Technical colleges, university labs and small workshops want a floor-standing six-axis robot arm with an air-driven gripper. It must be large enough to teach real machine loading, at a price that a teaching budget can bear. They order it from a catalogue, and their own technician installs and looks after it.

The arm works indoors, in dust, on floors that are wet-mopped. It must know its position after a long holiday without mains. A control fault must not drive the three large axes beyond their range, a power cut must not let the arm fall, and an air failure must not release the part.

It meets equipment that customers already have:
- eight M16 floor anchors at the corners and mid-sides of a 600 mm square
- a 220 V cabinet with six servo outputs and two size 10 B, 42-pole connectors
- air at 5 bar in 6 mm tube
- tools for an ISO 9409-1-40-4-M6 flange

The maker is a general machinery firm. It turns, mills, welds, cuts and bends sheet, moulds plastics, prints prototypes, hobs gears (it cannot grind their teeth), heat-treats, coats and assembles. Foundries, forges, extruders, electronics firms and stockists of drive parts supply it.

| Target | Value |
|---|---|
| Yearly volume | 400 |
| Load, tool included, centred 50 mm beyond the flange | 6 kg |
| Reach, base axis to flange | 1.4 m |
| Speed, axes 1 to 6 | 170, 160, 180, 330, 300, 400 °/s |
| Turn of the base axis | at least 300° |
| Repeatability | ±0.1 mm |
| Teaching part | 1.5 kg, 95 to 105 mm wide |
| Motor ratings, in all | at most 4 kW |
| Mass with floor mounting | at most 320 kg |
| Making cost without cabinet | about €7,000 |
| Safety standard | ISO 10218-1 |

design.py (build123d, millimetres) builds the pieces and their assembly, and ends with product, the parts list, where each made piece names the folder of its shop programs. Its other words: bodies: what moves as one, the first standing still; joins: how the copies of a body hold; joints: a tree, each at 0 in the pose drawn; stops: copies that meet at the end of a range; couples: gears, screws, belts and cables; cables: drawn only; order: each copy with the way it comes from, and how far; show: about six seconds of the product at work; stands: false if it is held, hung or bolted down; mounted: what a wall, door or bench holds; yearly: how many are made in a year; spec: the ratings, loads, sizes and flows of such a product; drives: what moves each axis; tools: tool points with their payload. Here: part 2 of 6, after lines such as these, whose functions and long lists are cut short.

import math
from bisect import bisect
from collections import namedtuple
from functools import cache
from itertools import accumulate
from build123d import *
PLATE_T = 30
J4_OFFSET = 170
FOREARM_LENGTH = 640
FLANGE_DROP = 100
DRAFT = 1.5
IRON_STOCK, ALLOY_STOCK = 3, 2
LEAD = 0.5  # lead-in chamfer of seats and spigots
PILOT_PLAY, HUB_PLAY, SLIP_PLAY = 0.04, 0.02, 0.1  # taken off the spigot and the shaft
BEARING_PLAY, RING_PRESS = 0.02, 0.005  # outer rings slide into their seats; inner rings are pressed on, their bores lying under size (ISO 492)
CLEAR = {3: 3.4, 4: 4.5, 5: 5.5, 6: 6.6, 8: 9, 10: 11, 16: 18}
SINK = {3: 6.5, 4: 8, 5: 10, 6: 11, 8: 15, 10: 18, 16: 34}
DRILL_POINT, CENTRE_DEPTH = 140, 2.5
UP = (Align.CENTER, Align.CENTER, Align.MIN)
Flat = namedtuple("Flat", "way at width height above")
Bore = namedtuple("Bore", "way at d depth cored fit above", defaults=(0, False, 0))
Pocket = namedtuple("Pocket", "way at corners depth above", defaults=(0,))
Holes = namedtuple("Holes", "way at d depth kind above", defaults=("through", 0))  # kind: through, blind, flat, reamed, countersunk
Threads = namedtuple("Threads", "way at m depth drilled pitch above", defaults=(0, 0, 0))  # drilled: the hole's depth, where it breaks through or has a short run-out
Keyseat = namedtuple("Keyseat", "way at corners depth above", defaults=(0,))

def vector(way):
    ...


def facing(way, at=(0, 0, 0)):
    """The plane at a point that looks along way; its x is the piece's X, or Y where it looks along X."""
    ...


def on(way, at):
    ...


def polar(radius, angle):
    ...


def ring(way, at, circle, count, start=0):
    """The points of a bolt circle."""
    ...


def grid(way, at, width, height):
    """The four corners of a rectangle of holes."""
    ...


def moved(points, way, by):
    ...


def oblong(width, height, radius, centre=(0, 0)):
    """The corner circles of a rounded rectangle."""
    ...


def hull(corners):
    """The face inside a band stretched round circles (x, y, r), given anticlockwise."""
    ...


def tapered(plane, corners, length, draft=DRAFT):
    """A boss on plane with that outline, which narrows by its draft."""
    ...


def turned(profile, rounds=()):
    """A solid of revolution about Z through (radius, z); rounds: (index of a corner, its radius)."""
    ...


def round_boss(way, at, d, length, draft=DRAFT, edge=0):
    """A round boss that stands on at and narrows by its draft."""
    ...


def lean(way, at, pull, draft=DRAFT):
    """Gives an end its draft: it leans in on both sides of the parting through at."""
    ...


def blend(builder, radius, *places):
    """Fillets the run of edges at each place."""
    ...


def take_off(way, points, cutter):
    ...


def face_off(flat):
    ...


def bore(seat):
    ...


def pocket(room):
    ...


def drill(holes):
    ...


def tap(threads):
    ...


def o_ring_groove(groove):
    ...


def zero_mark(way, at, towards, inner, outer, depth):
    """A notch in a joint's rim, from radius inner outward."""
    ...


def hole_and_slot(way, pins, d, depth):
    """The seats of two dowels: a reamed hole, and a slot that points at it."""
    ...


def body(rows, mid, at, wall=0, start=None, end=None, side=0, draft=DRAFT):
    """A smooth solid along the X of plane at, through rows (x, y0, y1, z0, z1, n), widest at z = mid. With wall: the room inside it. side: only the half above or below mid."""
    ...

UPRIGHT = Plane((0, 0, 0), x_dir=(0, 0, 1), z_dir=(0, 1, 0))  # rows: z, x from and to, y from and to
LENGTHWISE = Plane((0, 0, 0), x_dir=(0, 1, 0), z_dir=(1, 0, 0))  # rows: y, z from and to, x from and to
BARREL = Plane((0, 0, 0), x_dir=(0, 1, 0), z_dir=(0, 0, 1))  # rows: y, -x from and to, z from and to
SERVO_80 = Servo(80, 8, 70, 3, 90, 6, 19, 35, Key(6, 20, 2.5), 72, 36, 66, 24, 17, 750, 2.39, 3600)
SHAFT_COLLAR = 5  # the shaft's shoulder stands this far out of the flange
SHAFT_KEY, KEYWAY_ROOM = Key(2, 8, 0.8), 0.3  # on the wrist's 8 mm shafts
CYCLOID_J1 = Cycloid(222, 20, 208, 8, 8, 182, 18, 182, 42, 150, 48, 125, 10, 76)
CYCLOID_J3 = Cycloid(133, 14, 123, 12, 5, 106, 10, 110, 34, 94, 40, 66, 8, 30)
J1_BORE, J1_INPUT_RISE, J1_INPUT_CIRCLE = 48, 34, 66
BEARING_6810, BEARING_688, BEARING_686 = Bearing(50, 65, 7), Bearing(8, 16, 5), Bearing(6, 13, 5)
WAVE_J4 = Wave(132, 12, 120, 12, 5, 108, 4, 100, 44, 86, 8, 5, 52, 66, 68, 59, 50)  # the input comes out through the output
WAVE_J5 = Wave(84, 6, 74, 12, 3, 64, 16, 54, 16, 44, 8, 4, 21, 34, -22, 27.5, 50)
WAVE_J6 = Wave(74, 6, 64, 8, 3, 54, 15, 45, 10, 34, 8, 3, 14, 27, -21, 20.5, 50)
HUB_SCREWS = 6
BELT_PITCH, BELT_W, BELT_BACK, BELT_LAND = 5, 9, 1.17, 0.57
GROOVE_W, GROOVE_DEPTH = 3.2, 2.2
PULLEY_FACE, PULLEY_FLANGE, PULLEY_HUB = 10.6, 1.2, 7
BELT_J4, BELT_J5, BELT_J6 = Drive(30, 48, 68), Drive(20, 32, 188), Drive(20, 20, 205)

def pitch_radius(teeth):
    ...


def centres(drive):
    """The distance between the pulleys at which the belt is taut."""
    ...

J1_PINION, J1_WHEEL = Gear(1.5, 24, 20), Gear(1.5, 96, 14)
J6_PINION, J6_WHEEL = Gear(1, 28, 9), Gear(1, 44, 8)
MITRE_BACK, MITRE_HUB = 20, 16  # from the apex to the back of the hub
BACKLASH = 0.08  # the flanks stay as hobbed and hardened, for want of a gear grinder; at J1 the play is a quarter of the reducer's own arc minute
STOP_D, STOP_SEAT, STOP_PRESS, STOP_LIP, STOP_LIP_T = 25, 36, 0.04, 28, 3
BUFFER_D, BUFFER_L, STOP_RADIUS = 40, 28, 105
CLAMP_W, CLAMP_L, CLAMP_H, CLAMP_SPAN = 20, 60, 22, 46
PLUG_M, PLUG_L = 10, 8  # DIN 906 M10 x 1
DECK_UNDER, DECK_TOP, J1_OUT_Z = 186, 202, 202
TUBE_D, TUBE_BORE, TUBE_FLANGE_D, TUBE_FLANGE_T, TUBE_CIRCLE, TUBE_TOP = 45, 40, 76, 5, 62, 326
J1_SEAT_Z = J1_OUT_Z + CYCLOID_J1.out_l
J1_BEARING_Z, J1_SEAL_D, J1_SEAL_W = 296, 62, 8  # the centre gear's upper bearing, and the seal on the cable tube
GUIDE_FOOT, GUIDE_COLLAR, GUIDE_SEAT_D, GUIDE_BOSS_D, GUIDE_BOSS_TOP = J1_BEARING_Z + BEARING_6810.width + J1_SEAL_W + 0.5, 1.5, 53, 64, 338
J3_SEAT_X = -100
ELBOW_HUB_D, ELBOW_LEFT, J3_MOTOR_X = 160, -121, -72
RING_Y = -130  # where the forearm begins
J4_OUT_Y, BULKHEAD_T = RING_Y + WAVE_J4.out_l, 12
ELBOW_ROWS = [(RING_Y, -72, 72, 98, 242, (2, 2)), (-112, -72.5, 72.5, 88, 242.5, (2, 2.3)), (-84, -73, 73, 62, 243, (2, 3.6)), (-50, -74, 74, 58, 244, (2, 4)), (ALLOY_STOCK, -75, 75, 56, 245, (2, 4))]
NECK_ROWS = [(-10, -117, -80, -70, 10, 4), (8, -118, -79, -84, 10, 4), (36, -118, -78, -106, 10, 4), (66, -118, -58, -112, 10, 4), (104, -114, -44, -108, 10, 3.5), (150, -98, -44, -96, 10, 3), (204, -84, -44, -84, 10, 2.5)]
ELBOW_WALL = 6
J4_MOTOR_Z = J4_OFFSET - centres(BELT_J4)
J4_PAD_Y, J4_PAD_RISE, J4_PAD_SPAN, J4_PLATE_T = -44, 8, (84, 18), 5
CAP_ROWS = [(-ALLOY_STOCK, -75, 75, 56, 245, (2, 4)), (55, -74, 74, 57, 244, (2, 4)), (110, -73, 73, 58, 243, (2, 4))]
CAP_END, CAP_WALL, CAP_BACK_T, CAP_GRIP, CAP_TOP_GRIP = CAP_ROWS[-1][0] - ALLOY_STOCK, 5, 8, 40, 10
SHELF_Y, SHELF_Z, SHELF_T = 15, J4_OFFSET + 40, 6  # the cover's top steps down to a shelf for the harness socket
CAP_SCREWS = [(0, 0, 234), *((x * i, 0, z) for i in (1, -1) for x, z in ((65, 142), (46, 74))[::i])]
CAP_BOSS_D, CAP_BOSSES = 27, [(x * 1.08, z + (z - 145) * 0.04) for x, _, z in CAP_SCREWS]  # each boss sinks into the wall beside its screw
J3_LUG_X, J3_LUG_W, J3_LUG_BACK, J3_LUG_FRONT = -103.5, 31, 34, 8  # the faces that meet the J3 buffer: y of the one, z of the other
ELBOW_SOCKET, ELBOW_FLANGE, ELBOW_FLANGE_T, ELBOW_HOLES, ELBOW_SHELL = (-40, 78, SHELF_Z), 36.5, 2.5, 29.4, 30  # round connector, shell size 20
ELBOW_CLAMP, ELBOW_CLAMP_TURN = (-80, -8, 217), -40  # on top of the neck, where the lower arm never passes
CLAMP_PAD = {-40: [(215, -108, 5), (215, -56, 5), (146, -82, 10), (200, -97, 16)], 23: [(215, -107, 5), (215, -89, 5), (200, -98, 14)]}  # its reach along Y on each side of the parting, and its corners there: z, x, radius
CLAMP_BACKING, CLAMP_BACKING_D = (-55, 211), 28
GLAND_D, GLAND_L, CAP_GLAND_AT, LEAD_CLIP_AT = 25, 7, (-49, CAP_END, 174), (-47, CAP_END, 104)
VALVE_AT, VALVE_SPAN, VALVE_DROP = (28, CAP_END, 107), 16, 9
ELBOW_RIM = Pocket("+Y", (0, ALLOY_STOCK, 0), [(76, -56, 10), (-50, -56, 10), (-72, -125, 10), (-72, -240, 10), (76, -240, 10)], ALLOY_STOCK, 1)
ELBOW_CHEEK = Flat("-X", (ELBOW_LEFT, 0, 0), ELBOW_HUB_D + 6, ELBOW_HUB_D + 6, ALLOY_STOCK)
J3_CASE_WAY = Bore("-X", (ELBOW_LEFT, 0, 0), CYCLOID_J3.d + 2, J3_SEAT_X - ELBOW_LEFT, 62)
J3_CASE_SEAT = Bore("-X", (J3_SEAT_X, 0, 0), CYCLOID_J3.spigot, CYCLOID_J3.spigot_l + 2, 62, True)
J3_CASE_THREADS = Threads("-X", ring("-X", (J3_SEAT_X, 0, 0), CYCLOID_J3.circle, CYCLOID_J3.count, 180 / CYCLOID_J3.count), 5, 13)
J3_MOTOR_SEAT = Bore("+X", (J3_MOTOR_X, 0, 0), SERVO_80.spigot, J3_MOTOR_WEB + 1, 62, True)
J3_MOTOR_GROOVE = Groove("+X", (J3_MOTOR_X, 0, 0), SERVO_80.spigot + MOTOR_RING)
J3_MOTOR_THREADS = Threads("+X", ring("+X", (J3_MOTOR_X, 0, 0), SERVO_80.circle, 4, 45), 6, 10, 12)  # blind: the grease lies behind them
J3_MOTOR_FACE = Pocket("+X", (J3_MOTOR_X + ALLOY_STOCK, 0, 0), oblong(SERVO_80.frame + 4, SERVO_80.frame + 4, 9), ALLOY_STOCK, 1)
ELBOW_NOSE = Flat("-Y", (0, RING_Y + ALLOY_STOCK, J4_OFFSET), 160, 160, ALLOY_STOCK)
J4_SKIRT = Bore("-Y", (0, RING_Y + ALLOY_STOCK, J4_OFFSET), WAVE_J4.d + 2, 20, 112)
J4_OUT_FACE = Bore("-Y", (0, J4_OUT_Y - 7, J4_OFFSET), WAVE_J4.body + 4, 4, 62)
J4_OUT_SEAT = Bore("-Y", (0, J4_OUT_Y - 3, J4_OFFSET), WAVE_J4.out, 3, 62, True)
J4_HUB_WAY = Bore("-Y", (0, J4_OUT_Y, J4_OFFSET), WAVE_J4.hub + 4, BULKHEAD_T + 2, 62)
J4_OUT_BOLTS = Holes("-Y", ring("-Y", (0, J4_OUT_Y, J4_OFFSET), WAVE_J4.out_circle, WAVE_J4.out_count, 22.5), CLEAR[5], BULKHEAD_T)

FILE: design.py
J4_OUT_HEADS = Holes("+Y", moved(J4_OUT_BOLTS.at, "+Y", BULKHEAD_T), SINK[5], 1, "flat", 1)
J4_OUT_DOWEL = Holes("-Y", ring("-Y", (0, J4_OUT_Y, J4_OFFSET), WAVE_J4.out_circle, 1), 5, 7, "reamed")
ELBOW_MARKS = [zero_mark("-X", ELBOW_CHEEK.at, "+Y", 71, 84, 3), zero_mark("-Y", ELBOW_NOSE.at, "+Z", 69.5, 76, 5)]
J4_PADS = Pocket("+Y", (0, J4_PAD_Y + ALLOY_STOCK, J4_MOTOR_Z + J4_PAD_RISE), oblong(110, 44, 7), ALLOY_STOCK, 1)
J4_PAD_THREADS = Threads("+Y", grid("+Y", (0, J4_PAD_Y, J4_MOTOR_Z + J4_PAD_RISE), *J4_PAD_SPAN), 4, 9)
CAP_THREADS = Threads("+Y", CAP_SCREWS, 5, 12)
ELBOW_CLAMP_FACE = Pocket("+Z", Vector(ELBOW_CLAMP) + (0, 0, 14), [(-2, 30, 7), (-32, 30, 7), (-32, -30, 7), (19, -30, 7), (25, -14, 7)], 14)
ELBOW_CLAMP_THREADS = Threads("+Z", ring("+Z", ELBOW_CLAMP, CLAMP_SPAN, 2, ELBOW_CLAMP_TURN), 5, 12)
J3_PLUG = Threads("-Z", [(-86, 0, -ELBOW_HUB_D / 2 + 1)], PLUG_M, PLUG_L + 2, ELBOW_HUB_D / 2 - SERVO_80.spigot / 2, 1, 2)


@cache
def elbow_skin():
    """The elbow housing as cast, parted at y = 0, before its cored rooms."""
    with BuildPart() as elbow:
        add(body(ELBOW_ROWS, J4_OFFSET, BARREL, draft=0))
        add(body(NECK_ROWS, 0, UPRIGHT, end=(40, "dome"), side=-1))
        add(round_boss("+X", (ELBOW_LEFT - ALLOY_STOCK, 0, 0), ELBOW_HUB_D, J3_MOTOR_X - ELBOW_LEFT + 2 * ALLOY_STOCK, 0, 3))
        add(tapered(UPRIGHT.offset(-2), oblong(52, J3_LUG_W, 6, (88, J3_LUG_X)), J3_LUG_BACK + 2))  # J3 stop lugs
        add(tapered(UPRIGHT.offset(-50), oblong(36, J3_LUG_W, 6, (J3_LUG_FRONT + 18, J3_LUG_X)), -74))
        for reach, corners in CLAMP_PAD.items():
            with BuildPart() as pad:
                add(tapered(UPRIGHT, corners, reach))
                fillet(pad.faces().sort_by(Axis((0, 0, 0), (0, reach, 0)))[-1].edges(), 3)
    return elbow.part


@cache
def elbow_bay():
    """The room of the J4 motor and belt, behind the bulkhead."""
    floor = J4_OUT_Y + BULKHEAD_T
    with BuildPart() as bay:
        add(body(ELBOW_ROWS[2:], J4_OFFSET, BARREL, ELBOW_WALL, draft=0))
        split(bisect_by=facing("+Y", (0, floor, 0)))
        for x, z in CAP_BOSSES:
            add(round_boss("+Y", (x, floor - 1, z), CAP_BOSS_D, 5 - floor, 1), mode=Mode.SUBTRACT)
        add(round_boss("+Y", (CLAMP_BACKING[0], floor - 1, CLAMP_BACKING[1]), CLAMP_BACKING_D, 5 - floor, 1), mode=Mode.SUBTRACT)  # it keeps the clamp's seat and threads blind
        for i in (1, -1):  # pads of the motor plate
            add(tapered(facing("+Y", (i * 57, floor - 1, J4_MOTOR_Z + J4_PAD_RISE)), oblong(44, 40, 6), J4_PAD_Y + ALLOY_STOCK - floor + 1), mode=Mode.SUBTRACT)
    return bay.part


@cache
def elbow_ways():
    """The cored ways on J3 and on J4."""
    seat = J3_SEAT_X - ALLOY_STOCK
    j3 = [(CYCLOID_J3.d / 2 - 2, ELBOW_LEFT - ALLOY_STOCK - 1), (CYCLOID_J3.d / 2 - 2, seat), (CYCLOID_J3.spigot / 2 - 3, seat), (CYCLOID_J3.spigot / 2 - 3, seat + 12), (32, seat + 12), (32, J3_MOTOR_X + ALLOY_STOCK + 1)]
    j4 = [(WAVE_J4.d / 2 - 2, RING_Y - 1), (WAVE_J4.d / 2 - 3, RING_Y + 20), (58, RING_Y + 20), (57, J4_OUT_Y - 5), (32, J4_OUT_Y - 5), (32, J4_OUT_Y + BULKHEAD_T + 1)]
    return [on(way, at) * turned([(0, steps[0][1]), *steps, (0, steps[-1][1])], [(2, 2), (4, 3)]) for way, at, steps in (("+X", (0, 0, 0), j3), ("+Y", (0, 0, J4_OFFSET), j4))]


def make_elbow_housing():
    with BuildPart() as elbow:
        add(elbow_skin())
        add(elbow_bay(), mode=Mode.SUBTRACT)
        add(elbow_ways(), mode=Mode.SUBTRACT)
        face_off(ELBOW_CHEEK)
        face_off(ELBOW_NOSE)
        for room in (ELBOW_RIM, J4_PADS, J3_MOTOR_FACE, ELBOW_CLAMP_FACE, *ELBOW_MARKS):
            pocket(room)
        for seat in (J3_CASE_WAY, J3_CASE_SEAT, J3_MOTOR_SEAT, J4_SKIRT, J4_OUT_FACE, J4_OUT_SEAT, J4_HUB_WAY):
            bore(seat)
        o_ring_groove(J3_MOTOR_GROOVE)
        for holes in (J4_OUT_BOLTS, J4_OUT_HEADS, J4_OUT_DOWEL):
            drill(holes)
        for threads in (J3_CASE_THREADS, J3_MOTOR_THREADS, J4_PAD_THREADS, CAP_THREADS, ELBOW_CLAMP_THREADS, J3_PLUG):
            tap(threads)
    return elbow.part


CAP_RIM = Flat("-Y", (0, 0, 152), 170, 206, ALLOY_STOCK)
CAP_BACK = Flat("+Y", (0, CAP_END, 152), 170, 206, ALLOY_STOCK)
CAP_BOLTS = Holes("-Y", CAP_SCREWS, CLEAR[5], CAP_GRIP)
CAP_HEADS = [Holes("+Y", moved(CAP_SCREWS[1:], "+Y", CAP_END), SINK[5], CAP_END - CAP_GRIP, "flat"), Holes("+Y", moved(CAP_SCREWS[:1], "+Y", SHELF_Y), SINK[5], SHELF_Y - CAP_TOP_GRIP, "flat", 2)]
GUARD_COLLAR = Bore("+Y", (0, CAP_END, J4_OFFSET), 66, 2.5)
GUARD_SEAT = Bore("+Y", (0, CAP_END - GUARD_COLLAR.depth, J4_OFFSET), 63, 8, 0, True)
CAP_GLAND_WAY = Bore("+Y", CAP_GLAND_AT, GLAND_D, CAP_BACK_T + 1)
LEAD_CLIP_THREAD = Threads("+Y", [LEAD_CLIP_AT], 5, CAP_BACK_T, CAP_BACK_T)
SOCKET_FACE = Pocket("+Z", Vector(ELBOW_SOCKET) + (0, 0, 4), oblong(56, 60, 7, (-4, 6)), 4)  # open to the side and the back, so that it drains
HARNESS_WAY = Bore("+Z", ELBOW_SOCKET, ELBOW_SHELL, SHELF_T + 1)  # the motors' plugs pass through it
ELBOW_SOCKET_THREADS = Threads("+Z", grid("+Z", ELBOW_SOCKET, ELBOW_HOLES, ELBOW_HOLES), 3, SHELF_T, SHELF_T)
VALVE_THREADS = Threads("+Y", moved(ring("+Y", VALVE_AT, VALVE_SPAN, 2), "-Z", VALVE_DROP), 3, 9, 9)


def over_shelf(y, z, radius, draft=0):
    """The space behind y and above z, right across the cover."""
    length, slope = 120, math.tan(math.radians(draft))
    with BuildSketch(Plane.YZ, mode=Mode.PRIVATE) as step:
        Polygon((y, z), (y + length, z - length * slope), (y + length, z + length), (y - length * slope, z + length), align=None)
        fillet(step.vertices().sort_by_distance((y, z, 0))[0], radius)
    return Solid.extrude(Plane.YZ.offset(-length) * step.face(), (2 * length, 0, 0))


@cache
def elbow_cover_skin():
    with BuildPart() as cover:
        add(body(CAP_ROWS, J4_OFFSET, BARREL, end=(7, "flat"), draft=0))
        add(over_shelf(SHELF_Y, SOCKET_FACE.at.Z, 6, DRAFT), mode=Mode.SUBTRACT)
    return cover.part


@cache
def elbow_cover_room():
    with BuildPart() as room:
        add(body(CAP_ROWS, J4_OFFSET, BARREL, CAP_WALL, draft=0))
        split(bisect_by=facing("-Y", (0, CAP_END - CAP_BACK_T, 0)))
        add(over_shelf(SHELF_Y - SHELF_T, SHELF_Z - SHELF_T, 14), mode=Mode.SUBTRACT)
        for x, z in CAP_BOSSES:
            add(round_boss("-Y", (x, CAP_END, z), CAP_BOSS_D, CAP_END + 5, 1), mode=Mode.SUBTRACT)
    return room.part


def make_elbow_cover():
    with BuildPart() as cover:
        add(elbow_cover_skin())
        add(elbow_cover_room(), mode=Mode.SUBTRACT)
        face_off(CAP_RIM)
        face_off(CAP_BACK)
        pocket(SOCKET_FACE)
        for seat in (GUARD_COLLAR, GUARD_SEAT, CAP_GLAND_WAY, HARNESS_WAY):
            bore(seat)
        for holes in (CAP_BOLTS, *CAP_HEADS):
            drill(holes)
        for threads in (ELBOW_SOCKET_THREADS, VALVE_THREADS, LEAD_CLIP_THREAD):
            tap(threads)
    return cover.part


# ---------------------------------------------------------------- forearm and its cover (origin on J4, above J3)
SEAM_X = -82
BEAM_ROWS = [(-686, -46, 46, -121, -62, (5, 3.6)), (-626, -47, 46, -121, -62, (5, 3.6)), (-570, -62, 43, -121, -60, (4, 3.8)), (-450, -79, 37, -121, -40, (3.5, 4)), (-350, -104, 34, -121, -29, (3.5, 4.5)),
             (-280, -120, 34, -121, -26, (3.5, 5)), (-170, -120, 34, -121, -24, (3.5, 5)), (-133, -120, 34, -121, -24, (3.5, 5))]
BEAM_ENDS, BEAM_BACK = dict(start=(46, "z"), end=(14, "flat")), BEAM_ROWS[-1][0] - 0.2
BEAM_WALL, COVER_WALL, COVER_GRIP = 9, 5, 12
BEAM_RIBS = (-300, -390, -490, -580)
RING_D, RING_T, EYE_D = 144, 16, 72
MOTOR_BOX, BOX_RIGHT, BOX_WALL = oblong(150, 100, 16, (-212, -63)), 67, 6
BOX_LID_SCREWS = [(BOX_RIGHT, -212 + i * 62, -63 + k * 37) for i, k in ((1, 1), (-1, 1), (-1, -1), (1, -1))]
J5_HUB_D, J5_HUB_X, J5_SEAT_X = 97, -60, -70
LINER_D, LINER_BORE, LINER_FLANGE_D, LINER_FLANGE_T, LINER_END = 50, 45, 84, 3, -30
BELT_DIP = 8  # the belts rise this much toward the wrist
COVER_SCREWS = [(SEAM_X, y, z) for y, z in ((-215, 22), (-320, 23), (-470, 27), (-590, 33), (-578, -50), (-450, -68), (-296, -107), (-146, -2))]
COVER_PINS = [(SEAM_X, -530, 32), (SEAM_X, -235, -111)]  # dowelled and screwed, cover and beam carry as one closed section
GLAND_AT = (34, -237, -17)  # the wrist's leads go through the roof of the motor box
TUBE_CLIPS = [(-73, -345, 32), (-73, -440, 34.5)]
SLOT_SPAN, WRIST_PLATE_T = (24, 69), 4


def on_j5(x):
    return x, -FOREARM_LENGTH, 0


def on_belts(distance, x=SEAM_X):
    """The frame of a wrist motor at that distance from J5: z along its shaft, x toward the elbow."""
    along = Vector(0, *polar(1, -BELT_DIP))
    return Plane(Vector(on_j5(x)) + along * distance, x_dir=along, z_dir=(-1, 0, 0))


WRIST_MOTORS = [on_belts(centres(BELT_J5)), on_belts(centres(BELT_J6))]
BEAM_SEAM = Flat("-X", (SEAM_X, -410, -24), 580, 206, ALLOY_STOCK)
MOTOR_WINDOW = Pocket("-X", (SEAM_X, 0, 0), [(p.Y, -p.Z, 7) for p in (WRIST_MOTORS[k].from_local_coords((i * 18, j * 20)) for k, i, j in ((1, 1, 1), (0, -1, 1), (0, -1, -1), (1, 1, -1)))], 10)
PLATE_THREADS = Threads("-X", [motor.from_local_coords(p) for motor in WRIST_MOTORS for p in grid("+Z", (0, 0, 0), *SLOT_SPAN)], 4, 9.5)
COVER_THREADS = Threads("-X", COVER_SCREWS, 4, 10)
BEAM_DOWELS = Holes("-X", COVER_PINS, 5, 6, "reamed")
GLAND_FACE = Holes("+Z", moved([GLAND_AT], "+Z", 3), GLAND_D + 7, 3, "flat")
GLAND_WAY = Holes("+Z", [GLAND_AT], GLAND_D, 8, "flat")
CLIP_FACES = [Pocket("+Z", Vector(at) + (0, -4, 4), oblong(26, 26, 5), 4) for at in TUBE_CLIPS]
CLIP_THREADS = [Threads("+Z", [at], 4, 9, 9) for at in TUBE_CLIPS]
FOREARM_MARKS = [zero_mark("+Y", (0, RING_Y, 0), "+Z", 68.5, 76, 5), zero_mark("+X", on_j5(J5_HUB_X), "+Z", 45, 52, 5)]
J5_HUB_FACE = Bore("+X", on_j5(J5_HUB_X + ALLOY_STOCK), J5_HUB_D + 2, ALLOY_STOCK)
J5_SKIRT = Bore("+X", on_j5(J5_HUB_X), WAVE_J5.d + 2, J5_HUB_X - J5_SEAT_X)
J5_CASE_SEAT = Bore("+X", on_j5(J5_SEAT_X), WAVE_J5.body, J5_SEAT_X - SEAM_X + 1, 0, True)
J5_CASE_THREADS = Threads("+X", ring("+X", on_j5(J5_SEAT_X), WAVE_J5.circle, WAVE_J5.count, 180 / WAVE_J5.count), 3, 8)
BOX_RIM = Pocket("+X", (BOX_RIGHT + ALLOY_STOCK, 0, 0), [(y, z, r + 1) for y, z, r in MOTOR_BOX], ALLOY_STOCK, 4)
BOX_LID_THREADS = Threads("+X", BOX_LID_SCREWS, 4, 9)
RING_BACK = Flat("+Y", (0, RING_Y, 0), RING_D + 6, RING_D + 6, ALLOY_STOCK)
J4_CASE_SEAT = Bore("+Y", (0, RING_Y, 0), WAVE_J4.body, WAVE_J4.depth + 0.5, 0, True)
LINER_SEAT = Bore("+Y", (0, RING_Y - J4_CASE_SEAT.depth, 0), LINER_FLANGE_D + 1, LINER_FLANGE_T - 0.5)
EYE = Bore("+Y", (0, RING_Y - WAVE_J4.depth - LINER_FLANGE_T, 0), EYE_D, RING_T + 0.5 - WAVE_J4.depth - LINER_FLANGE_T, 0, True)
J4_CASE_THREADS = Threads("+Y", ring("+Y", (0, RING_Y, 0), WAVE_J4.circle, WAVE_J4.count, 180 / WAVE_J4.count), 5, 10)


def inset(corners, by):
    return [(x, y, r - by) for x, y, r in corners]


@cache
def forearm_skin():
    """The forearm as cast, parted at its cover's seam, before its rooms."""
    parting = SEAM_X - ALLOY_STOCK
    with BuildPart() as forearm:
        add(body(BEAM_ROWS, parting, LENGTHWISE, side=1, **BEAM_ENDS))
        lean("+Y", (parting, BEAM_BACK, 0), "+X")
        add(round_boss("+X", on_j5(parting), J5_HUB_D, J5_HUB_X + ALLOY_STOCK - parting))
        add(tapered(Plane.YZ.offset(parting + 6), MOTOR_BOX, BOX_RIGHT + ALLOY_STOCK - parting - 6, 1.1))
        add(round_boss("-Y", (0, RING_Y + ALLOY_STOCK, 0), RING_D, RING_T + ALLOY_STOCK, 0, 5))
        blend(forearm, 6, (-25, -212, -14))
    return forearm.part


@cache
def motor_box_room():
    """The room of the wrist motors, open to the right."""
    floor = SEAM_X + 8
    with BuildPart() as room:
        add(tapered(Plane.YZ.offset(BOX_RIGHT + ALLOY_STOCK + 1), inset(MOTOR_BOX, BOX_WALL + 2), floor - BOX_RIGHT - ALLOY_STOCK - 1, 1.1))
        for _, y, z in BOX_LID_SCREWS:
            add(round_boss("+X", (floor - 1, y + math.copysign(5, y + 212), z + math.copysign(5, z + 63)), 31, BOX_RIGHT - floor + 6, 1.1), mode=Mode.SUBTRACT)
        add(round_boss("-Y", (0, RING_Y, 0), RING_D, RING_T + 1, 0), mode=Mode.SUBTRACT)
        add(round_boss("-Y", (0, RING_Y, 0), EYE_D + 2 * BOX_WALL, RING_T + BOX_WALL, 0, 3), mode=Mode.SUBTRACT)  # the wall behind the liner's mouth
    return room.part


@cache
def beam_room():
    """The ribbed channel of the beam, open to the cover."""
    parting = SEAM_X - ALLOY_STOCK
    with BuildPart() as room:
        with BuildPart() as bays:
            for back, front in zip(BEAM_RIBS, BEAM_RIBS[1:]):
                add(tapered(Plane.YZ.offset(parting - 0.5), oblong(back - front - 5, 200, 8, ((back + front) / 2, -40)), 70))
            add(tapered(Plane.YZ.offset(parting - 0.5), oblong(122, 60, 8, (-234, 22)), 70))
        add(body(BEAM_ROWS[1:-1], parting, LENGTHWISE, BEAM_WALL, side=1), mode=Mode.INTERSECT)
        for _, y, z in COVER_SCREWS + COVER_PINS[:1]:
            add(round_boss("-X", (-20, y, z + math.copysign(2, z)), 19, 70), mode=Mode.SUBTRACT)
    return room.part


def make_forearm():
    with BuildPart() as forearm:
        add(forearm_skin())
        add(motor_box_room(), mode=Mode.SUBTRACT)
        add(beam_room(), mode=Mode.SUBTRACT)
        face_off(BEAM_SEAM)
        face_off(RING_BACK)
        for room in (BOX_RIM, MOTOR_WINDOW, *CLIP_FACES, *FOREARM_MARKS):
            pocket(room)
        for seat in (J5_HUB_FACE, J5_SKIRT, J5_CASE_SEAT, J4_CASE_SEAT, LINER_SEAT, EYE):
            bore(seat)
        for holes in (BEAM_DOWELS, GLAND_FACE, GLAND_WAY):
            drill(holes)
        for threads in (PLATE_THREADS, COVER_THREADS, J5_CASE_THREADS, BOX_LID_THREADS, J4_CASE_THREADS, *CLIP_THREADS):
            tap(threads)
    return forearm.part


COVER_SEAM = Flat("+X", (SEAM_X, -410, -37), 570, 176, ALLOY_STOCK)
COVER_RELIEF_D, COVER_RELIEF = 12.5, 6  # cored round each screw, for the heads of the clamping screws on the mill
COVER_DEPTH = SEAM_X - BEAM_ROWS[0][3]
COVER_BOLTS = Holes("+X", COVER_SCREWS, CLEAR[4], COVER_DEPTH)
COVER_DOWEL, COVER_SLOT = hole_and_slot("+X", COVER_PINS, BEAM_DOWELS.d, 7)
COVER_HEADS = Holes("-X", moved(COVER_SCREWS, "-X", COVER_DEPTH), SINK[4], COVER_DEPTH - COVER_GRIP, "flat")


@cache
def forearm_cover_skin():
    with BuildPart() as cover:
        add(body(BEAM_ROWS, SEAM_X + ALLOY_STOCK, LENGTHWISE, side=-1, **BEAM_ENDS))
        lean("+Y", (SEAM_X + ALLOY_STOCK, BEAM_BACK, 0), "+X")
    return cover.part


@cache
def forearm_cover_room():
    with BuildPart() as room:
        add(body(BEAM_ROWS, SEAM_X + ALLOY_STOCK, LENGTHWISE, COVER_WALL, side=-1, **BEAM_ENDS))
        lean("+Y", (SEAM_X + ALLOY_STOCK, BEAM_BACK - COVER_WALL - 1, 0), "+X")
        for _, y, z in COVER_SCREWS:
            add(round_boss("+X", (-123, y, z), 21, 47), mode=Mode.SUBTRACT)
        for _, y, z in COVER_PINS:
            add(round_boss("+X", (-123, y, z), 16, 47), mode=Mode.SUBTRACT)
    return room.part


def cover_reliefs():
    return [round_boss("-X", at, COVER_RELIEF_D, COVER_RELIEF + ALLOY_STOCK + 1, 3) for at in moved(COVER_SCREWS, "+X", ALLOY_STOCK + 1)]


def make_forearm_cover():
    with BuildPart() as cover:
        add(forearm_cover_skin())
        add(forearm_cover_room(), mode=Mode.SUBTRACT)
        face_off(COVER_SEAM)
        add(cover_reliefs(), mode=Mode.SUBTRACT)
        for holes in (COVER_BOLTS, COVER_HEADS, COVER_DOWEL):
            drill(holes)
        pocket(COVER_SLOT)
    return cover.part


# ---------------------------------------------------------------- wrist (origin where J4, J5 and J6 meet)
CHEEK_LEFT, CHEEK_RIGHT, CHEEK_D, WRIST_STOCK = -56, -24, 88, 3
J5_OUT_X = J5_SEAT_X + WAVE_J5.out_l
CASE_D, CASE_TOP, CASE_UNDER = 78, -38, -65
NOSE_D, NOSE_UNDER, J6_SEAT_Z = 92, -94, -80
DROP_X = -J6_PINION.module * (J6_PINION.teeth + J6_WHEEL.teeth) / 2  # the shaft that runs down from J5 to the J6 gears
GEAR_ROOF, DROP_BEARING_Z = -51, -23
WRIST_CAP_D, WRIST_CAP_H, WRIST_CAP_CIRCLE = 70, 8, 60
NOSE_CIRCLE = 65
STEM_D, STEM_BORE, STEM_SEAL_D, STEM_SEAL_W = 12, 9, 22, 7
NOSE_OUTLINE = [(0, 0, NOSE_D / 2), (DROP_X, 0, DROP_X - CHEEK_LEFT)]

CHEEK_FACE = Flat("-X", (CHEEK_LEFT, 0, -11), 100, 122, WRIST_STOCK)
QUILL_T = 3  # the quill's flange is clamped between the wrist body and the J5 output
QUILL_X = J5_OUT_X + QUILL_T
J5_OUT_SEAT = Bore("-X", (CHEEK_LEFT, 0, 0), WAVE_J5.out, QUILL_X - CHEEK_LEFT, 0, True)
MITRE_WAY = Bore("-X", (QUILL_X, 0, 0), 23, 5)
J5_OUT_POINTS = ring("-X", (QUILL_X, 0, 0), WAVE_J5.out_circle, WAVE_J5.out_count, -90)  # the highest takes the dowel; the drop shaft stands behind the lowest
J5_OUT_DOWEL = Holes("-X", J5_OUT_POINTS[:1], 4, 5, "reamed")

J5_OUT_BOLTS = Holes("-X", J5_OUT_POINTS[1:4] + J5_OUT_POINTS[5:], CLEAR[4], 10 - QUILL_T)
J5_OUT_HEADS = Holes("+X", moved(J5_OUT_BOLTS.at, "+X", CHEEK_RIGHT - QUILL_X), 7.5, CHEEK_RIGHT - QUILL_X - J5_OUT_BOLTS.depth, "flat")
WRIST_MARK = zero_mark("-X", (CHEEK_LEFT, 0, 0), "+Z", 40, 48, 5)
WRIST_PLUGS = [Threads((*polar(1, bearing), 0), [(*polar(CASE_D / 2 - 1, bearing), GEAR_ROOF - 5.5)], PLUG_M, 14, 14, 1, 1) for bearing in (-22, 112)]  # grease of the spur gears, in and out; the mitre gears are packed under the cap
CAP_FACE = Bore("+X", (CHEEK_RIGHT + WRIST_STOCK, 0, 0), WRIST_CAP_D + 2, WRIST_STOCK, 0, False, 5)
MITRE_ROOM = Pocket("+X", (CHEEK_RIGHT, 0, 0), [(0, 0, 14), (-6.3, -16, 4.5), (6.3, -16, 4.5)], 24.5)
WRIST_CAP_THREADS = Threads("+X", ring("+X", (CHEEK_RIGHT, 0, 0), WRIST_CAP_CIRCLE, 4, 45), 3, 7)
CASE_SOLE = Flat("-Z", (-9, 0, CASE_UNDER), 106, 92, WRIST_STOCK)
GEAR_ROOM = Pocket("-Z", (0, 0, CASE_UNDER), [(0, 0, 24.5), (DROP_X, 0, 16)], GEAR_ROOF - CASE_UNDER)
DROP_SEAT = Bore("-Z", (DROP_X, 0, GEAR_ROOF), BEARING_688.d + BEARING_PLAY, DROP_BEARING_Z - GEAR_ROOF, 0, True)
DROP_WAY = Holes("-Z", [(DROP_X, 0, DROP_BEARING_Z)], 13, 3.5, "flat")
STEM_SEAL_SEAT = Bore("-Z", (0, 0, GEAR_ROOF), STEM_SEAL_D, STEM_SEAL_W + 0.5, 0, True)
STEM_WAY = Holes("-Z", [(0, 0, GEAR_ROOF + STEM_SEAL_SEAT.depth)], STEM_D + 1, 7)
NOSE_THREADS = Threads("-Z", ring("-Z", (0, 0, CASE_UNDER), NOSE_CIRCLE, 4, 45), 4, 10)
CASE_DOWELS = Holes("-Z", ring("-Z", (0, 0, CASE_UNDER), NOSE_CIRCLE, 2, 90), 4, 6, "reamed")


@cache
def wrist_skin():
    """The wrist body as cast, parted at y = 0."""
    left, right, sole = CHEEK_LEFT - WRIST_STOCK, CHEEK_RIGHT + WRIST_STOCK, CASE_UNDER - WRIST_STOCK
    with BuildPart() as wrist:
        add(on("+X", (0, 0, 0)) * turned([(0, left - 1), (CHEEK_D / 2, left - 1), (CHEEK_D / 2, CHEEK_RIGHT - 6), (WRIST_CAP_D / 2 - 2, right + 0.5), (0, right + 0.5)], [(2, 6)]))
        lean("+X", (right, 0, 0), "+Y")
        with BuildPart():
            add(turned([(0, sole - 1), (CASE_D / 2, sole - 1), (CASE_D / 2, CASE_TOP + 0.3), (0, CASE_TOP + 0.3)], [(2, 4)]))
            lean("+Z", (0, 0, CASE_TOP), "+Y")
        for z, reach, width in ((sole - 2, 45, 66), (CASE_TOP - 2, 42, 76), (-12, 29, 83)):  # the root of the cheek flows into the gear case
            with BuildSketch(Plane((left - 1, 0, z))):
                Ellipse(reach, width / 2)
        loft()
        lean("-X", (left, 0, 0), "+Y")
        lean("-Z", (0, 0, sole), "+Y")
    return wrist.part


def make_wrist_body():
    with BuildPart() as wrist:
        add(wrist_skin())
        face_off(CHEEK_FACE)
        face_off(CASE_SOLE)
        for seat in (J5_OUT_SEAT, MITRE_WAY, CAP_FACE, DROP_SEAT, STEM_SEAL_SEAT):
            bore(seat)
        for room in (MITRE_ROOM, GEAR_ROOM, WRIST_MARK):
            pocket(room)
        for holes in (J5_OUT_DOWEL, J5_OUT_BOLTS, J5_OUT_HEADS, DROP_WAY, STEM_WAY, CASE_DOWELS):
            drill(holes)
        for threads in (WRIST_CAP_THREADS, NOSE_THREADS, *WRIST_PLUGS):
            tap(threads)
    return wrist.part


# ---------------------------------------------------------------- turned pieces
Turning = namedtuple("Turning", "outside inside edge", defaults=((), LEAD))  # (radius, z) with z rising; edge: chamfer of the outer corners


def steps(start, *lengths):
    """A stepped outline from z = start: each (diameter, the z at which it ends)."""
    ends = [start, *(z for _, z in lengths)]
    return [(d / 2, z) for k, (d, _) in enumerate(lengths) for z in ends[k : k + 2]]


def half_section(turning):
    """The closed section of a turned piece, with its outer corners chamfered."""
    outside = turning.outside
    loop = [Vector(*p) for p in (*outside, *(turning.inside or [(0, outside[0][1]), (0, outside[-1][1])])[::-1])]
    out = []
    for a, b, c in zip(loop[-1:] + loop[:-1], loop, loop[1:] + loop[:1]):
        enter, leave = (b - a).normalized(), (c - b).normalized()
        size = min(turning.edge, (b - a).length / 3, (c - b).length / 3)
        out += [b - enter * size, b + leave * size] if b.X > 0 and enter.cross(leave).Z > 0.9 else [b]
    return [(round(p.X, 3), round(p.Y, 3)) for p in out]


def blank(turning):
    return turned(half_section(turning))


def centre_hole(turning):
    """The hole for the tailstock, 60 degrees, in the upper end."""
    take_off("+Z", [(0, 0, turning.outside[-1][1])], turned([(0, -CENTRE_DEPTH), (CENTRE_DEPTH * math.tan(math.radians(30)), 0), (0, 0)]))


def gear_tip(gear):
    return gear.module * (gear.teeth + 2)


def flank_angle(gear, radius, teeth=None):
    """Half the angle of an involute tooth of 20 degrees at that radius."""
    teeth = teeth or gear.teeth
    involute = lambda angle: math.tan(angle) - angle
    base = gear.module * teeth / 2 * math.cos(math.radians(20))
    return math.degrees((math.pi / 2 - BACKLASH / gear.module) / teeth + involute(math.radians(20)) - involute(math.acos(min(base / radius, 1))))


def cut_teeth(gear, low, high):
    """Takes the gaps out of a blank; a tooth stands on +X."""
    pitch = gear.module * gear.teeth / 2
    root, beyond = pitch - 1.25 * gear.module, pitch + 1.2 * gear.module
    start = max(pitch * math.cos(math.radians(20)), root + 0.1)
    left, right = ([polar(r, side * (180 / gear.teeth - flank_angle(gear, r))) for r in (root, start, (start + beyond) / 2, beyond)] for side in (1, -1))
    gap = Face(Wire([Edge.make_line(left[0], right[0]), Edge.make_line(left[3], right[3]), *(e for f in (left, right) for e in (Edge.make_line(*f[:2]), Edge.make_three_point_arc(*f[1:])))]))
    with PolarLocations(0, gear.teeth, 180 / gear.teeth):
        add(Solid.extrude(Pos(0, 0, low) * gap, (0, 0, high - low)), mode=Mode.SUBTRACT)


def cut_keyway(shaft, key, low, high, turn=0):
    top = shaft / 2 + key.proud + KEYWAY_ROOM
    with Locations(Rot(Z=turn) * Pos(top / 2, 0, low)):
        Box(top, key.width, high - low, align=UP, mode=Mode.SUBTRACT)


def pulley_d(teeth):
    return round(2 * (pitch_radius(teeth) - BELT_LAND), 2)


def cut_grooves(teeth, low):
    """The grooves of an HTD pulley; one lies on +X."""
    with BuildSketch(Plane.XY.offset(low), mode=Mode.PRIVATE) as grooves:
        with PolarLocations(pulley_d(teeth) / 2, teeth):
            SlotOverall(2 * GROOVE_DEPTH, GROOVE_W)
    extrude(Plane.XY.offset(low) * grooves.sketch_local, PULLEY_FACE, mode=Mode.SUBTRACT)


def hub_holes(circle, m, top):
    return Holes("+Z", ring("+Z", (0, 0, top), circle, HUB_SCREWS), CLEAR[m], top)


def keyseat(way, z):
    end = (SHAFT_KEY.length - SHAFT_KEY.width) / 2
    return Keyseat(way, vector(way) * 4 + (0, 0, z), [(0, i * end, SHAFT_KEY.width / 2) for i in (1, -1)], SHAFT_KEY.width - SHAFT_KEY.proud)


# Stop pin: origin on the face that it stands on. The thread draws it after a crash
STOP_PIN = Turning(steps(-STOP_SEAT, (STOP_D + STOP_PRESS, BUFFER_L), (STOP_LIP, BUFFER_L + STOP_LIP_T)), edge=1)
STOP_PIN_THREAD = Threads("+Z", [(0, 0, BUFFER_L + STOP_LIP_T)], 8, 12)


def make_stop_pin():
    with BuildPart() as pin:
        add(blank(STOP_PIN))
        tap(STOP_PIN_THREAD)
    return pin.part


# J1 cable guide: it turns with the turret and covers the cable tube. The gland in its top holds the seven lines, 525 mm or more of free length from the clamp in the base
GUIDE_D, GUIDE_L, GUIDE_PRESS = 46, 184, 0.06
GUIDE = Turning(steps(0, (J1_SEAL_D - 1, GUIDE_COLLAR), (GUIDE_SEAT_D + GUIDE_PRESS, GUIDE_BOSS_TOP - GUIDE_FOOT), (GUIDE_D, GUIDE_L)), steps(0, (TUBE_D + 3, TUBE_TOP + 3 - GUIDE_FOOT), (TUBE_BORE, GUIDE_L)))


def make_j1_cable_guide():
    with BuildPart() as guide:
        add(blank(GUIDE))
    return guide.part


# J1 cable tube: origin on the base's deck
TUBE_LIP, TUBE_L = TUBE_FLANGE_T - 0.2, TUBE_TOP - J1_OUT_Z + TUBE_FLANGE_T
TUBE_NOSE_D, TUBE_NOSE_L = 41.5, 5  # lead-in for the lip of the shaft seal, DIN 3760
TUBE = Turning([*steps(0, (TUBE_FLANGE_D - SLIP_PLAY, TUBE_LIP), (TUBE_D, TUBE_L - TUBE_NOSE_L)), (TUBE_NOSE_D / 2, TUBE_L)], steps(0, (TUBE_BORE, TUBE_L)), 1)
TUBE_HOLES = Holes("+Z", ring("+Z", (0, 0, TUBE_LIP), TUBE_CIRCLE, 3), CLEAR[5], TUBE_LIP)
TUBE_SINKS = Holes("+Z", TUBE_HOLES.at, 11.2, 0, "countersunk")


def make_j1_cable_tube():
    with BuildPart() as tube:
        add(blank(TUBE))
        drill(TUBE_HOLES)
        drill(TUBE_SINKS)
    return tube.part


# J1 gears: the wheel's origin is on the reducer's input, the pinion's on the motor's flange
WHEEL_PILOT, JOURNAL_D = 3, BEARING_6810.bore + 0.02  # the journal is ground to m5
WHEEL_TOP, PINION_END = J1_WHEEL.width - WHEEL_PILOT, SERVO_80.shaft_l + 0.5
JOURNAL = (J1_BEARING_Z - J1_SEAT_Z - J1_INPUT_RISE, J1_BEARING_Z - J1_SEAT_Z - J1_INPUT_RISE + BEARING_6810.width)
CENTRE_GEAR = Turning(steps(-WHEEL_PILOT, (gear_tip(J1_WHEEL), WHEEL_TOP), (BEARING_6810.bore + 3, JOURNAL[0]), (JOURNAL_D, JOURNAL[1])), steps(-WHEEL_PILOT, (CYCLOID_J1.hub, 0), (TUBE_D + 1, JOURNAL[1])))
CENTRE_GEAR_HEADS = Holes("+Z", ring("+Z", (0, 0, WHEEL_TOP), J1_INPUT_CIRCLE, HUB_SCREWS), SINK[5], 5, "flat")
CENTRE_GEAR_HOLES = hub_holes(J1_INPUT_CIRCLE, 5, WHEEL_TOP - CENTRE_GEAR_HEADS.depth)
PINION = Turning(steps(SHAFT_COLLAR, (30, PINION_END - J1_PINION.width), (gear_tip(J1_PINION), PINION_END)), steps(SHAFT_COLLAR, (SERVO_80.shaft, PINION_END)))


def make_j1_centre_gear():
    with BuildPart() as gear:
        add(blank(CENTRE_GEAR))
        drill(CENTRE_GEAR_HEADS)
        drill(CENTRE_GEAR_HOLES)
        cut_teeth(J1_WHEEL, -WHEEL_PILOT, WHEEL_TOP)
    return gear.part


def make_j1_pinion():
    with BuildPart() as pinion:
        add(blank(PINION))
        cut_keyway(SERVO_80.shaft, SERVO_80.key, SHAFT_COLLAR, PINION_END)
        cut_teeth(J1_PINION, PINION_END - J1_PINION.width, PINION_END)
    return pinion.part


# Driven pulleys: origin on the reducer's input
J4_TEETH_Z, J4_PULLEY_PILOT = 1, 2
J4_PULLEY_TOP = J4_TEETH_Z + PULLEY_FACE
J4_PULLEY = Turning(steps(-J4_PULLEY_PILOT, (82, J4_TEETH_Z), (pulley_d(BELT_J4.teeth), J4_PULLEY_TOP)), steps(-J4_PULLEY_PILOT, (WAVE_J4.hub, 0), (WAVE_J4.bore, J4_PULLEY_TOP)), 0.3)
J4_PULLEY_HOLES = hub_holes(WAVE_J4.hub_circle, 3, J4_PULLEY_TOP)
J5_PULLEY_PILOT, J5_PULLEY_WEB = 5, 3.6
J5_TEETH_Z = PULLEY_FLANGE - J5_PULLEY_PILOT
J5_PULLEY_TOP = J5_TEETH_Z + PULLEY_FACE
J5_PULLEY_HOLES = hub_holes(WAVE_J5.hub_circle, 3, J5_PULLEY_WEB)
# The long J5 belt runs between two flanges. The outer one is a steel ring on a collar of the pulley, whose end is rolled over it
J5_FLANGE_D, J5_FLANGE_T, J5_FLANGE_PLAY = 54, 0.8, 0.2
J5_RECESS_D, J5_COLLAR_D, J5_COLLAR_L, J5_BEAD_D = 35, 37, 1.5, 38.4


def j5_pulley_turning(*collar):
    """collar: each (diameter, how far beyond the teeth it ends)."""
    outside = steps(-J5_PULLEY_PILOT, (J5_FLANGE_D, J5_TEETH_Z), (pulley_d(BELT_J5.teeth), J5_PULLEY_TOP), *((d, J5_PULLEY_TOP + end) for d, end in collar))
    return Turning(outside, steps(-J5_PULLEY_PILOT, (WAVE_J5.hub, 0), (WAVE_J5.bore, J5_PULLEY_WEB), (J5_RECESS_D, outside[-1][1])), 0.3)


J5_PULLEY = j5_pulley_turning((J5_COLLAR_D, J5_FLANGE_T), (J5_BEAD_D, PULLEY_FLANGE))
J5_PULLEY_UNROLLED = j5_pulley_turning((J5_COLLAR_D, J5_COLLAR_L))


def make_j4_pulley():
    with BuildPart() as pulley:
        add(blank(J4_PULLEY))
        drill(J4_PULLEY_HOLES)
        cut_grooves(BELT_J4.teeth, J4_TEETH_Z)
    return pulley.part


def make_j5_pulley(turning=J5_PULLEY):
    with BuildPart() as pulley:
        add(blank(turning))
        drill(J5_PULLEY_HOLES)
        cut_grooves(BELT_J5.teeth, J5_TEETH_Z)
    return pulley.part


def j5_pulley_flange_flat():
    with BuildSketch(mode=Mode.PRIVATE) as flat:
        Circle(J5_FLANGE_D / 2)
        Circle((J5_COLLAR_D + J5_FLANGE_PLAY) / 2, mode=Mode.SUBTRACT)
    return flat.face()


def make_j5_pulley_flange():
    with BuildPart() as flange:
        extrude(j5_pulley_flange_flat(), J5_FLANGE_T, dir=(0, 0, 1))
    return flange.part


# The black liner of J4: origin on the back of the forearm's ring; its flange is trapped under the reducer.
LINER = Turning(steps(-RING_T, (EYE_D - 0.2, -WAVE_J4.depth - LINER_FLANGE_T), (LINER_FLANGE_D, -WAVE_J4.depth), (LINER_D, LINER_END - RING_Y)),
                [(EYE_D / 2 - 5, -RING_T), (LINER_BORE / 2 + 2.5, 5 - RING_T), (LINER_BORE / 2, 11 - RING_T), (LINER_BORE / 2, LINER_END - RING_Y)], 0.8)


def make_j4_liner():
    with BuildPart() as liner:
        add(blank(LINER))
    return liner.part


# The guard tube, pressed into the elbow cover, keeps fingers and leads off the J4 belt. It reaches over the liner's end, and a lip seal between the two shuts the bay
GUARD_D, GUARD_BORE, GUARD_PRESS, GUARD_LAP, GUARD_FLARE = GUARD_SEAT.d - 1, 56, 0.08, 11, 1.5
GUARD_FRONT, GUARD_END, GUARD_BACK = LINER_END - GUARD_LAP, GUARD_SEAT.at[1], CAP_END - 0.2
J4_SEAL_D, J4_SEAL_W = 58, 4
GUARD = Turning(steps(GUARD_FRONT, (GUARD_D, GUARD_END - GUARD_SEAT.depth), (GUARD_SEAT.d + GUARD_PRESS, GUARD_END), (GUARD_COLLAR.d - 0.5, GUARD_BACK)),
                [*steps(GUARD_FRONT, (J4_SEAL_D, GUARD_FRONT + J4_SEAL_W), (LINER_D + 2, LINER_END)), *steps(LINER_END + 6, (GUARD_BORE, GUARD_BACK - 3 * GUARD_FLARE)), (GUARD_BORE / 2 + GUARD_FLARE, GUARD_BACK)])


def make_j4_guard_tube():
    with BuildPart() as guard:
        add(blank(GUARD))
    return guard.part


# The cross shaft of J6 and its quill run through the hollow J5 reducer: z from the wrist centre to the left
CROSS_COLLAR, QUILL_END, CROSS_END, MITRE_FRONT = MITRE_BACK - DROP_X, 99, 114, 7.5
CROSS_BEARINGS = (CROSS_COLLAR + 1, QUILL_END - BEARING_688.width)
CLIP_D, CLIP_T, CLIP_SLOT = 7.6, 0.8, 0.9  # DIN 471, 8 x 0.8
QUILL = Turning(steps(-QUILL_X, (WAVE_J5.out - PILOT_PLAY, -J5_OUT_X), (WAVE_J5.bore - 1, QUILL_END)),
                steps(-QUILL_X, (MITRE_HUB + 1, CROSS_BEARINGS[0]), (BEARING_688.d + BEARING_PLAY, CROSS_BEARINGS[0] + BEARING_688.width), (14, CROSS_BEARINGS[1]), (BEARING_688.d + BEARING_PLAY, QUILL_END)), 0.3)
QUILL_HOLES = Holes("-Z", [(p.Y, -p.Z, -QUILL_X) for p in J5_OUT_POINTS[:1] + J5_OUT_BOLTS.at], CLEAR[4], QUILL_T)
CROSS = Turning(steps(MITRE_FRONT - DROP_X, (8, CROSS_COLLAR), (10, CROSS_BEARINGS[0]), (8, CROSS_END)), edge=0.3)
CROSS_RELIEF = (7.8, CROSS_BEARINGS[0] + BEARING_688.width + 0.5, CROSS_BEARINGS[1] - 0.5)  # the first bearing slides over it to its seat
CLIP_GROOVE = steps(QUILL_END, (CLIP_D, QUILL_END + CLIP_SLOT))
MITRE_SCREW_Z, MITRE_KEY_Z, J6_BELT_X = 16, 14.5, -107.5
CROSS_KEYSEATS = [keyseat("+Y", MITRE_KEY_Z - DROP_X), keyseat("+Y", -J6_BELT_X)]


def make_quill():
    with BuildPart() as quill:
        add(blank(QUILL))
        drill(QUILL_HOLES)
    return quill.part


def make_cross_shaft():
    with BuildPart() as shaft:
        add(blank(CROSS))
        centre_hole(CROSS)
        for d, low, high in (CROSS_RELIEF, (CLIP_D, QUILL_END, QUILL_END + CLIP_SLOT)):
            add(turned([(d / 2, low), (5, low), (5, high), (d / 2, high)]), mode=Mode.SUBTRACT)
        for seat in CROSS_KEYSEATS:
            pocket(seat)
    return shaft.part


# The drop shaft with its pinion, and the gear on the J6 reducer's input
J6_HUB_Z, J6_GEAR_WEB = J6_SEAT_Z - WAVE_J6.hub_end, 4
DROP_TEETH = (J6_HUB_Z - J6_PINION.width / 2, J6_HUB_Z + J6_PINION.width / 2)
DROP = Turning(steps(CASE_UNDER - BEARING_686.width, (BEARING_686.bore, CASE_UNDER), (8, DROP_TEETH[0]), (gear_tip(J6_PINION), DROP_TEETH[1]), (10, DROP_BEARING_Z - BEARING_688.width), (8, -MITRE_FRONT)), edge=0.3)
DROP_KEYSEAT = keyseat("-Y", -MITRE_KEY_Z)
J6_GEAR = Turning(steps(J6_GEAR_WEB - J6_WHEEL.width, (gear_tip(J6_WHEEL), J6_GEAR_WEB)), steps(J6_GEAR_WEB - J6_WHEEL.width, (WAVE_J6.hub, 0), (WAVE_J6.bore, J6_GEAR_WEB)), 0.3)
J6_GEAR_HOLES = hub_holes(WAVE_J6.hub_circle, 3, J6_GEAR_WEB)


def make_drop_shaft():
    with BuildPart() as shaft:
        add(blank(DROP))
        centre_hole(DROP)
        pocket(DROP_KEYSEAT)
        cut_teeth(J6_PINION, *DROP_TEETH)
    return shaft.part


def make_j6_gear():
    with BuildPart() as gear:
        add(blank(J6_GEAR))
        drill(J6_GEAR_HOLES)
        cut_teeth(J6_WHEEL, J6_GEAR_WEB - J6_WHEEL.width, J6_GEAR_WEB)
    return gear.part


# Wrist cap: origin on the wrist's cheek.
WRIST_CAP_GRIP = 4.5
WRIST_CAP = Turning([(WRIST_CAP_D / 2, 0), (WRIST_CAP_D / 2, WRIST_CAP_H - 1.5), (WRIST_CAP_D / 2 - 1.5, WRIST_CAP_H)], [(25, 0), (25, 4), (0, 4), (0, WRIST_CAP_H)])
WRIST_CAP_HOLES = Holes("+Z", ring("+Z", (0, 0, WRIST_CAP_GRIP), WRIST_CAP_CIRCLE, 4, 45), CLEAR[3], WRIST_CAP_GRIP)
WRIST_CAP_HEADS = Holes("+Z", moved(WRIST_CAP_HOLES.at, "+Z", WRIST_CAP_H - WRIST_CAP_GRIP), 6, WRIST_CAP_H - WRIST_CAP_GRIP, "flat")


def make_wrist_cap():
    with BuildPart() as cap:
        add(blank(WRIST_CAP))
        drill(WRIST_CAP_HEADS)
        drill(WRIST_CAP_HOLES)
    return cap.part


# Tool flange, ISO 9409-1-40-4-M6: origin on its face. Its hollow stem runs up through the J6 reducer.
TOOL_SPIGOT, TOOL_RECESS, TOOL_DEPTH, TOOL_CIRCLE, TOOL_PIN = 50, 25, 6, 40, 6
TOOL_T, STEM_TOP, OUT_PILOT = FLANGE_DROP + J6_SEAT_Z - WAVE_J6.out_l, FLANGE_DROP + CASE_TOP - 1, 6
TOOL_FLANGE = Turning(steps(0, (TOOL_SPIGOT - HUB_PLAY, TOOL_DEPTH), (WAVE_J6.d, TOOL_T), (WAVE_J6.bore + OUT_PILOT - PILOT_PLAY, TOOL_T + 2), (STEM_D, STEM_TOP)), steps(0, (TOOL_RECESS, TOOL_DEPTH), (STEM_BORE, STEM_TOP)))
TOOL_HEADS = Holes("-Z", ring("-Z", (0, 0, 0), WAVE_J6.out_circle, WAVE_J6.out_count, 22.5), 6, TOOL_DEPTH, "flat")
TOOL_HOLES = Holes("-Z", moved(TOOL_HEADS.at, "+Z", TOOL_DEPTH), CLEAR[3], TOOL_T - TOOL_DEPTH)
TOOL_THREADS = Threads("-Z", ring("-Z", (0, 0, 0), TOOL_CIRCLE, 4, 45), 6, TOOL_T, TOOL_T)
TOOL_DOWEL = Holes("-Z", ring("-Z", (0, 0, 0), TOOL_CIRCLE, 1), TOOL_PIN, TOOL_DEPTH, "reamed")
J6_OUT_DOWEL = Holes("-Z", ring("-Z", (0, 0, 0), WAVE_J6.out_circle, 1, 180), 3, TOOL_T + 1, "reamed")
J6_MARK_D = 3  # the zero marks of J6 are two holes for a gauge with two pins
TOOL_MARK = Holes("-Z", [(0, 33, TOOL_DEPTH)], J6_MARK_D, TOOL_T - TOOL_DEPTH + 1, "reamed")


def make_tool_flange():
    with BuildPart() as flange:
        add(blank(TOOL_FLANGE))
        for holes in (TOOL_HEADS, TOOL_HOLES, TOOL_DOWEL, J6_OUT_DOWEL, TOOL_MARK):
            drill(holes)
        tap(TOOL_THREADS)
    return flange.part


# ---------------------------------------------------------------- milled pieces
NOSE_EDGE, NOSE_GRIP = 3, 8
J6_SKIRT = Bore("-Z", (0, 0, NOSE_UNDER), WAVE_J6.d + 2, J6_SEAT_Z - NOSE_UNDER)
J6_CASE_SEAT = Bore("-Z", (0, 0, J6_SEAT_Z), WAVE_J6.body, CASE_UNDER - J6_SEAT_Z + 0.5, 0, True)
J6_CASE_THREADS = Threads("-Z", ring("-Z", (0, 0, J6_SEAT_Z), WAVE_J6.circle, WAVE_J6.count, 180 / WAVE_J6.count), 3, 7)
NOSE_HEADS = Holes("-Z", moved(NOSE_THREADS.at, "-Z", CASE_UNDER - J6_SEAT_Z), 7.5, CASE_UNDER - J6_SEAT_Z - NOSE_GRIP, "flat")
NOSE_HOLES = Holes("-Z", moved(NOSE_THREADS.at, "-Z", NOSE_GRIP), CLEAR[4], NOSE_GRIP)
NOSE_DOWELS = Holes("+Z", CASE_DOWELS.at, 4, 6, "reamed")
NOSE_MARK = Holes("-Z", [(0, 41, NOSE_UNDER)], J6_MARK_D, 5, "reamed")
WAVE_WASHER, WAVE_FITTED = (10.2, 12.8, 1), 0.8  # it lifts the drop shaft against its upper bearing, and takes up the tolerance of the two housings
FOOT_BEARING_SEAT = Bore("+Z", (DROP_X, 0, CASE_UNDER), BEARING_686.d + BEARING_PLAY, BEARING_686.width + WAVE_FITTED, 0, True)
FOOT_BEARING_RELIEF = Holes("+Z", [(DROP_X, 0, CASE_UNDER - FOOT_BEARING_SEAT.depth)], 10, 1, "flat")


def make_j6_housing():
    with BuildPart() as housing:
        extrude(Plane.XY.offset(NOSE_UNDER) * hull(NOSE_OUTLINE), CASE_UNDER - NOSE_UNDER, dir=(0, 0, 1))
        chamfer(housing.edges().group_by(Axis.Z)[0], NOSE_EDGE)
        for seat in (J6_SKIRT, J6_CASE_SEAT, FOOT_BEARING_SEAT):
            bore(seat)
        for holes in (NOSE_HEADS, NOSE_HOLES, NOSE_DOWELS, NOSE_MARK, FOOT_BEARING_RELIEF):
            drill(holes)
        tap(J6_CASE_THREADS)
    return housing.part


# Gripper, its adapter and fingers: origin on the tool flange's face.
GRIP_L, GRIP_W, GRIP_H, GRIP_SEAM, GRIP_STROKE, ADAPTER_T, ADAPTER_BOSS = 62, 54, 42, 25, 15, 8, 3
GRIP_UNDER = -ADAPTER_T - GRIP_H
JAW_X, JAW_T, JAW_TOP, JAW_UNDER = 34, 14, -4, -69
FINGER_W, FINGER_PLATE, FINGER_T, FINGER_TOP, FINGER_TIP = 30, 4, 7, -52, -94
PAD_T, PAD_H = 2, 23  # nitrile pads: at 45 N a finger they hold 72 N, a part of 2 kg at full speed with a margin of two
ADAPTER_OUTLINE = oblong(GRIP_L, GRIP_W, 3)
ADAPTER_HOLES = Holes("-Z", moved(TOOL_THREADS.at, "-Z", ADAPTER_T), CLEAR[6], ADAPTER_T)
ADAPTER_SINKS = Holes("-Z", ADAPTER_HOLES.at, 13.5, 0, "countersunk")
ADAPTER_DOWEL = Holes("+Z", TOOL_DOWEL.at, TOOL_PIN, ADAPTER_T + 1, "reamed")
ADAPTER_THREADS = Threads("-Z", grid("-Z", (0, 0, -ADAPTER_T), 48, 44), 4, ADAPTER_T, ADAPTER_T)
JAW_THREADS = Threads("+X", ring("+X", (JAW_X + JAW_T, 0, -61), 18, 2), 5, 9)
FINGER_HOLES = Holes("+X", moved(JAW_THREADS.at, "+X", FINGER_PLATE), CLEAR[5], FINGER_PLATE)
FINGER_STEP = Pocket("-X", (JAW_X + JAW_T + FINGER_PLATE - FINGER_T, 0, JAW_UNDER + 16), oblong(FINGER_W + 20, 32, 6.5), FINGER_T - FINGER_PLATE)


def make_gripper_adapter():
    with BuildPart() as adapter:
        extrude(hull(ADAPTER_OUTLINE), ADAPTER_T, dir=(0, 0, -1))
        Cylinder((TOOL_RECESS - SLIP_PLAY) / 2, ADAPTER_BOSS, align=UP)
        chamfer(adapter.edges().group_by(Axis.Z)[-1], LEAD)
        for holes in (ADAPTER_HOLES, ADAPTER_SINKS, ADAPTER_DOWEL):
            drill(holes)
        tap(ADAPTER_THREADS)
    return adapter.part


def finger_outline():
    return facing("+X", (JAW_X + JAW_T + FINGER_PLATE, 0, (FINGER_TOP + FINGER_TIP) / 2)) * hull(oblong(FINGER_W, FINGER_TOP - FINGER_TIP, 3))


def make_finger():
    with BuildPart() as finger:
        extrude(finger_outline(), FINGER_T, dir=(-1, 0, 0))
        pocket(FINGER_STEP)
        drill(FINGER_HOLES)
    return finger.part


# ---------------------------------------------------------------- plate and sheet: each lies on z = 0
PLATE_W, ANCHOR_SPAN = 750, 600
ANCHOR_HOLES = Holes("+Z", [(i * ANCHOR_SPAN / 2, k * ANCHOR_SPAN / 2, PLATE_T) for i in (-1, 0, 1) for k in (-1, 0, 1) if i or k], CLEAR[16], PLATE_T)
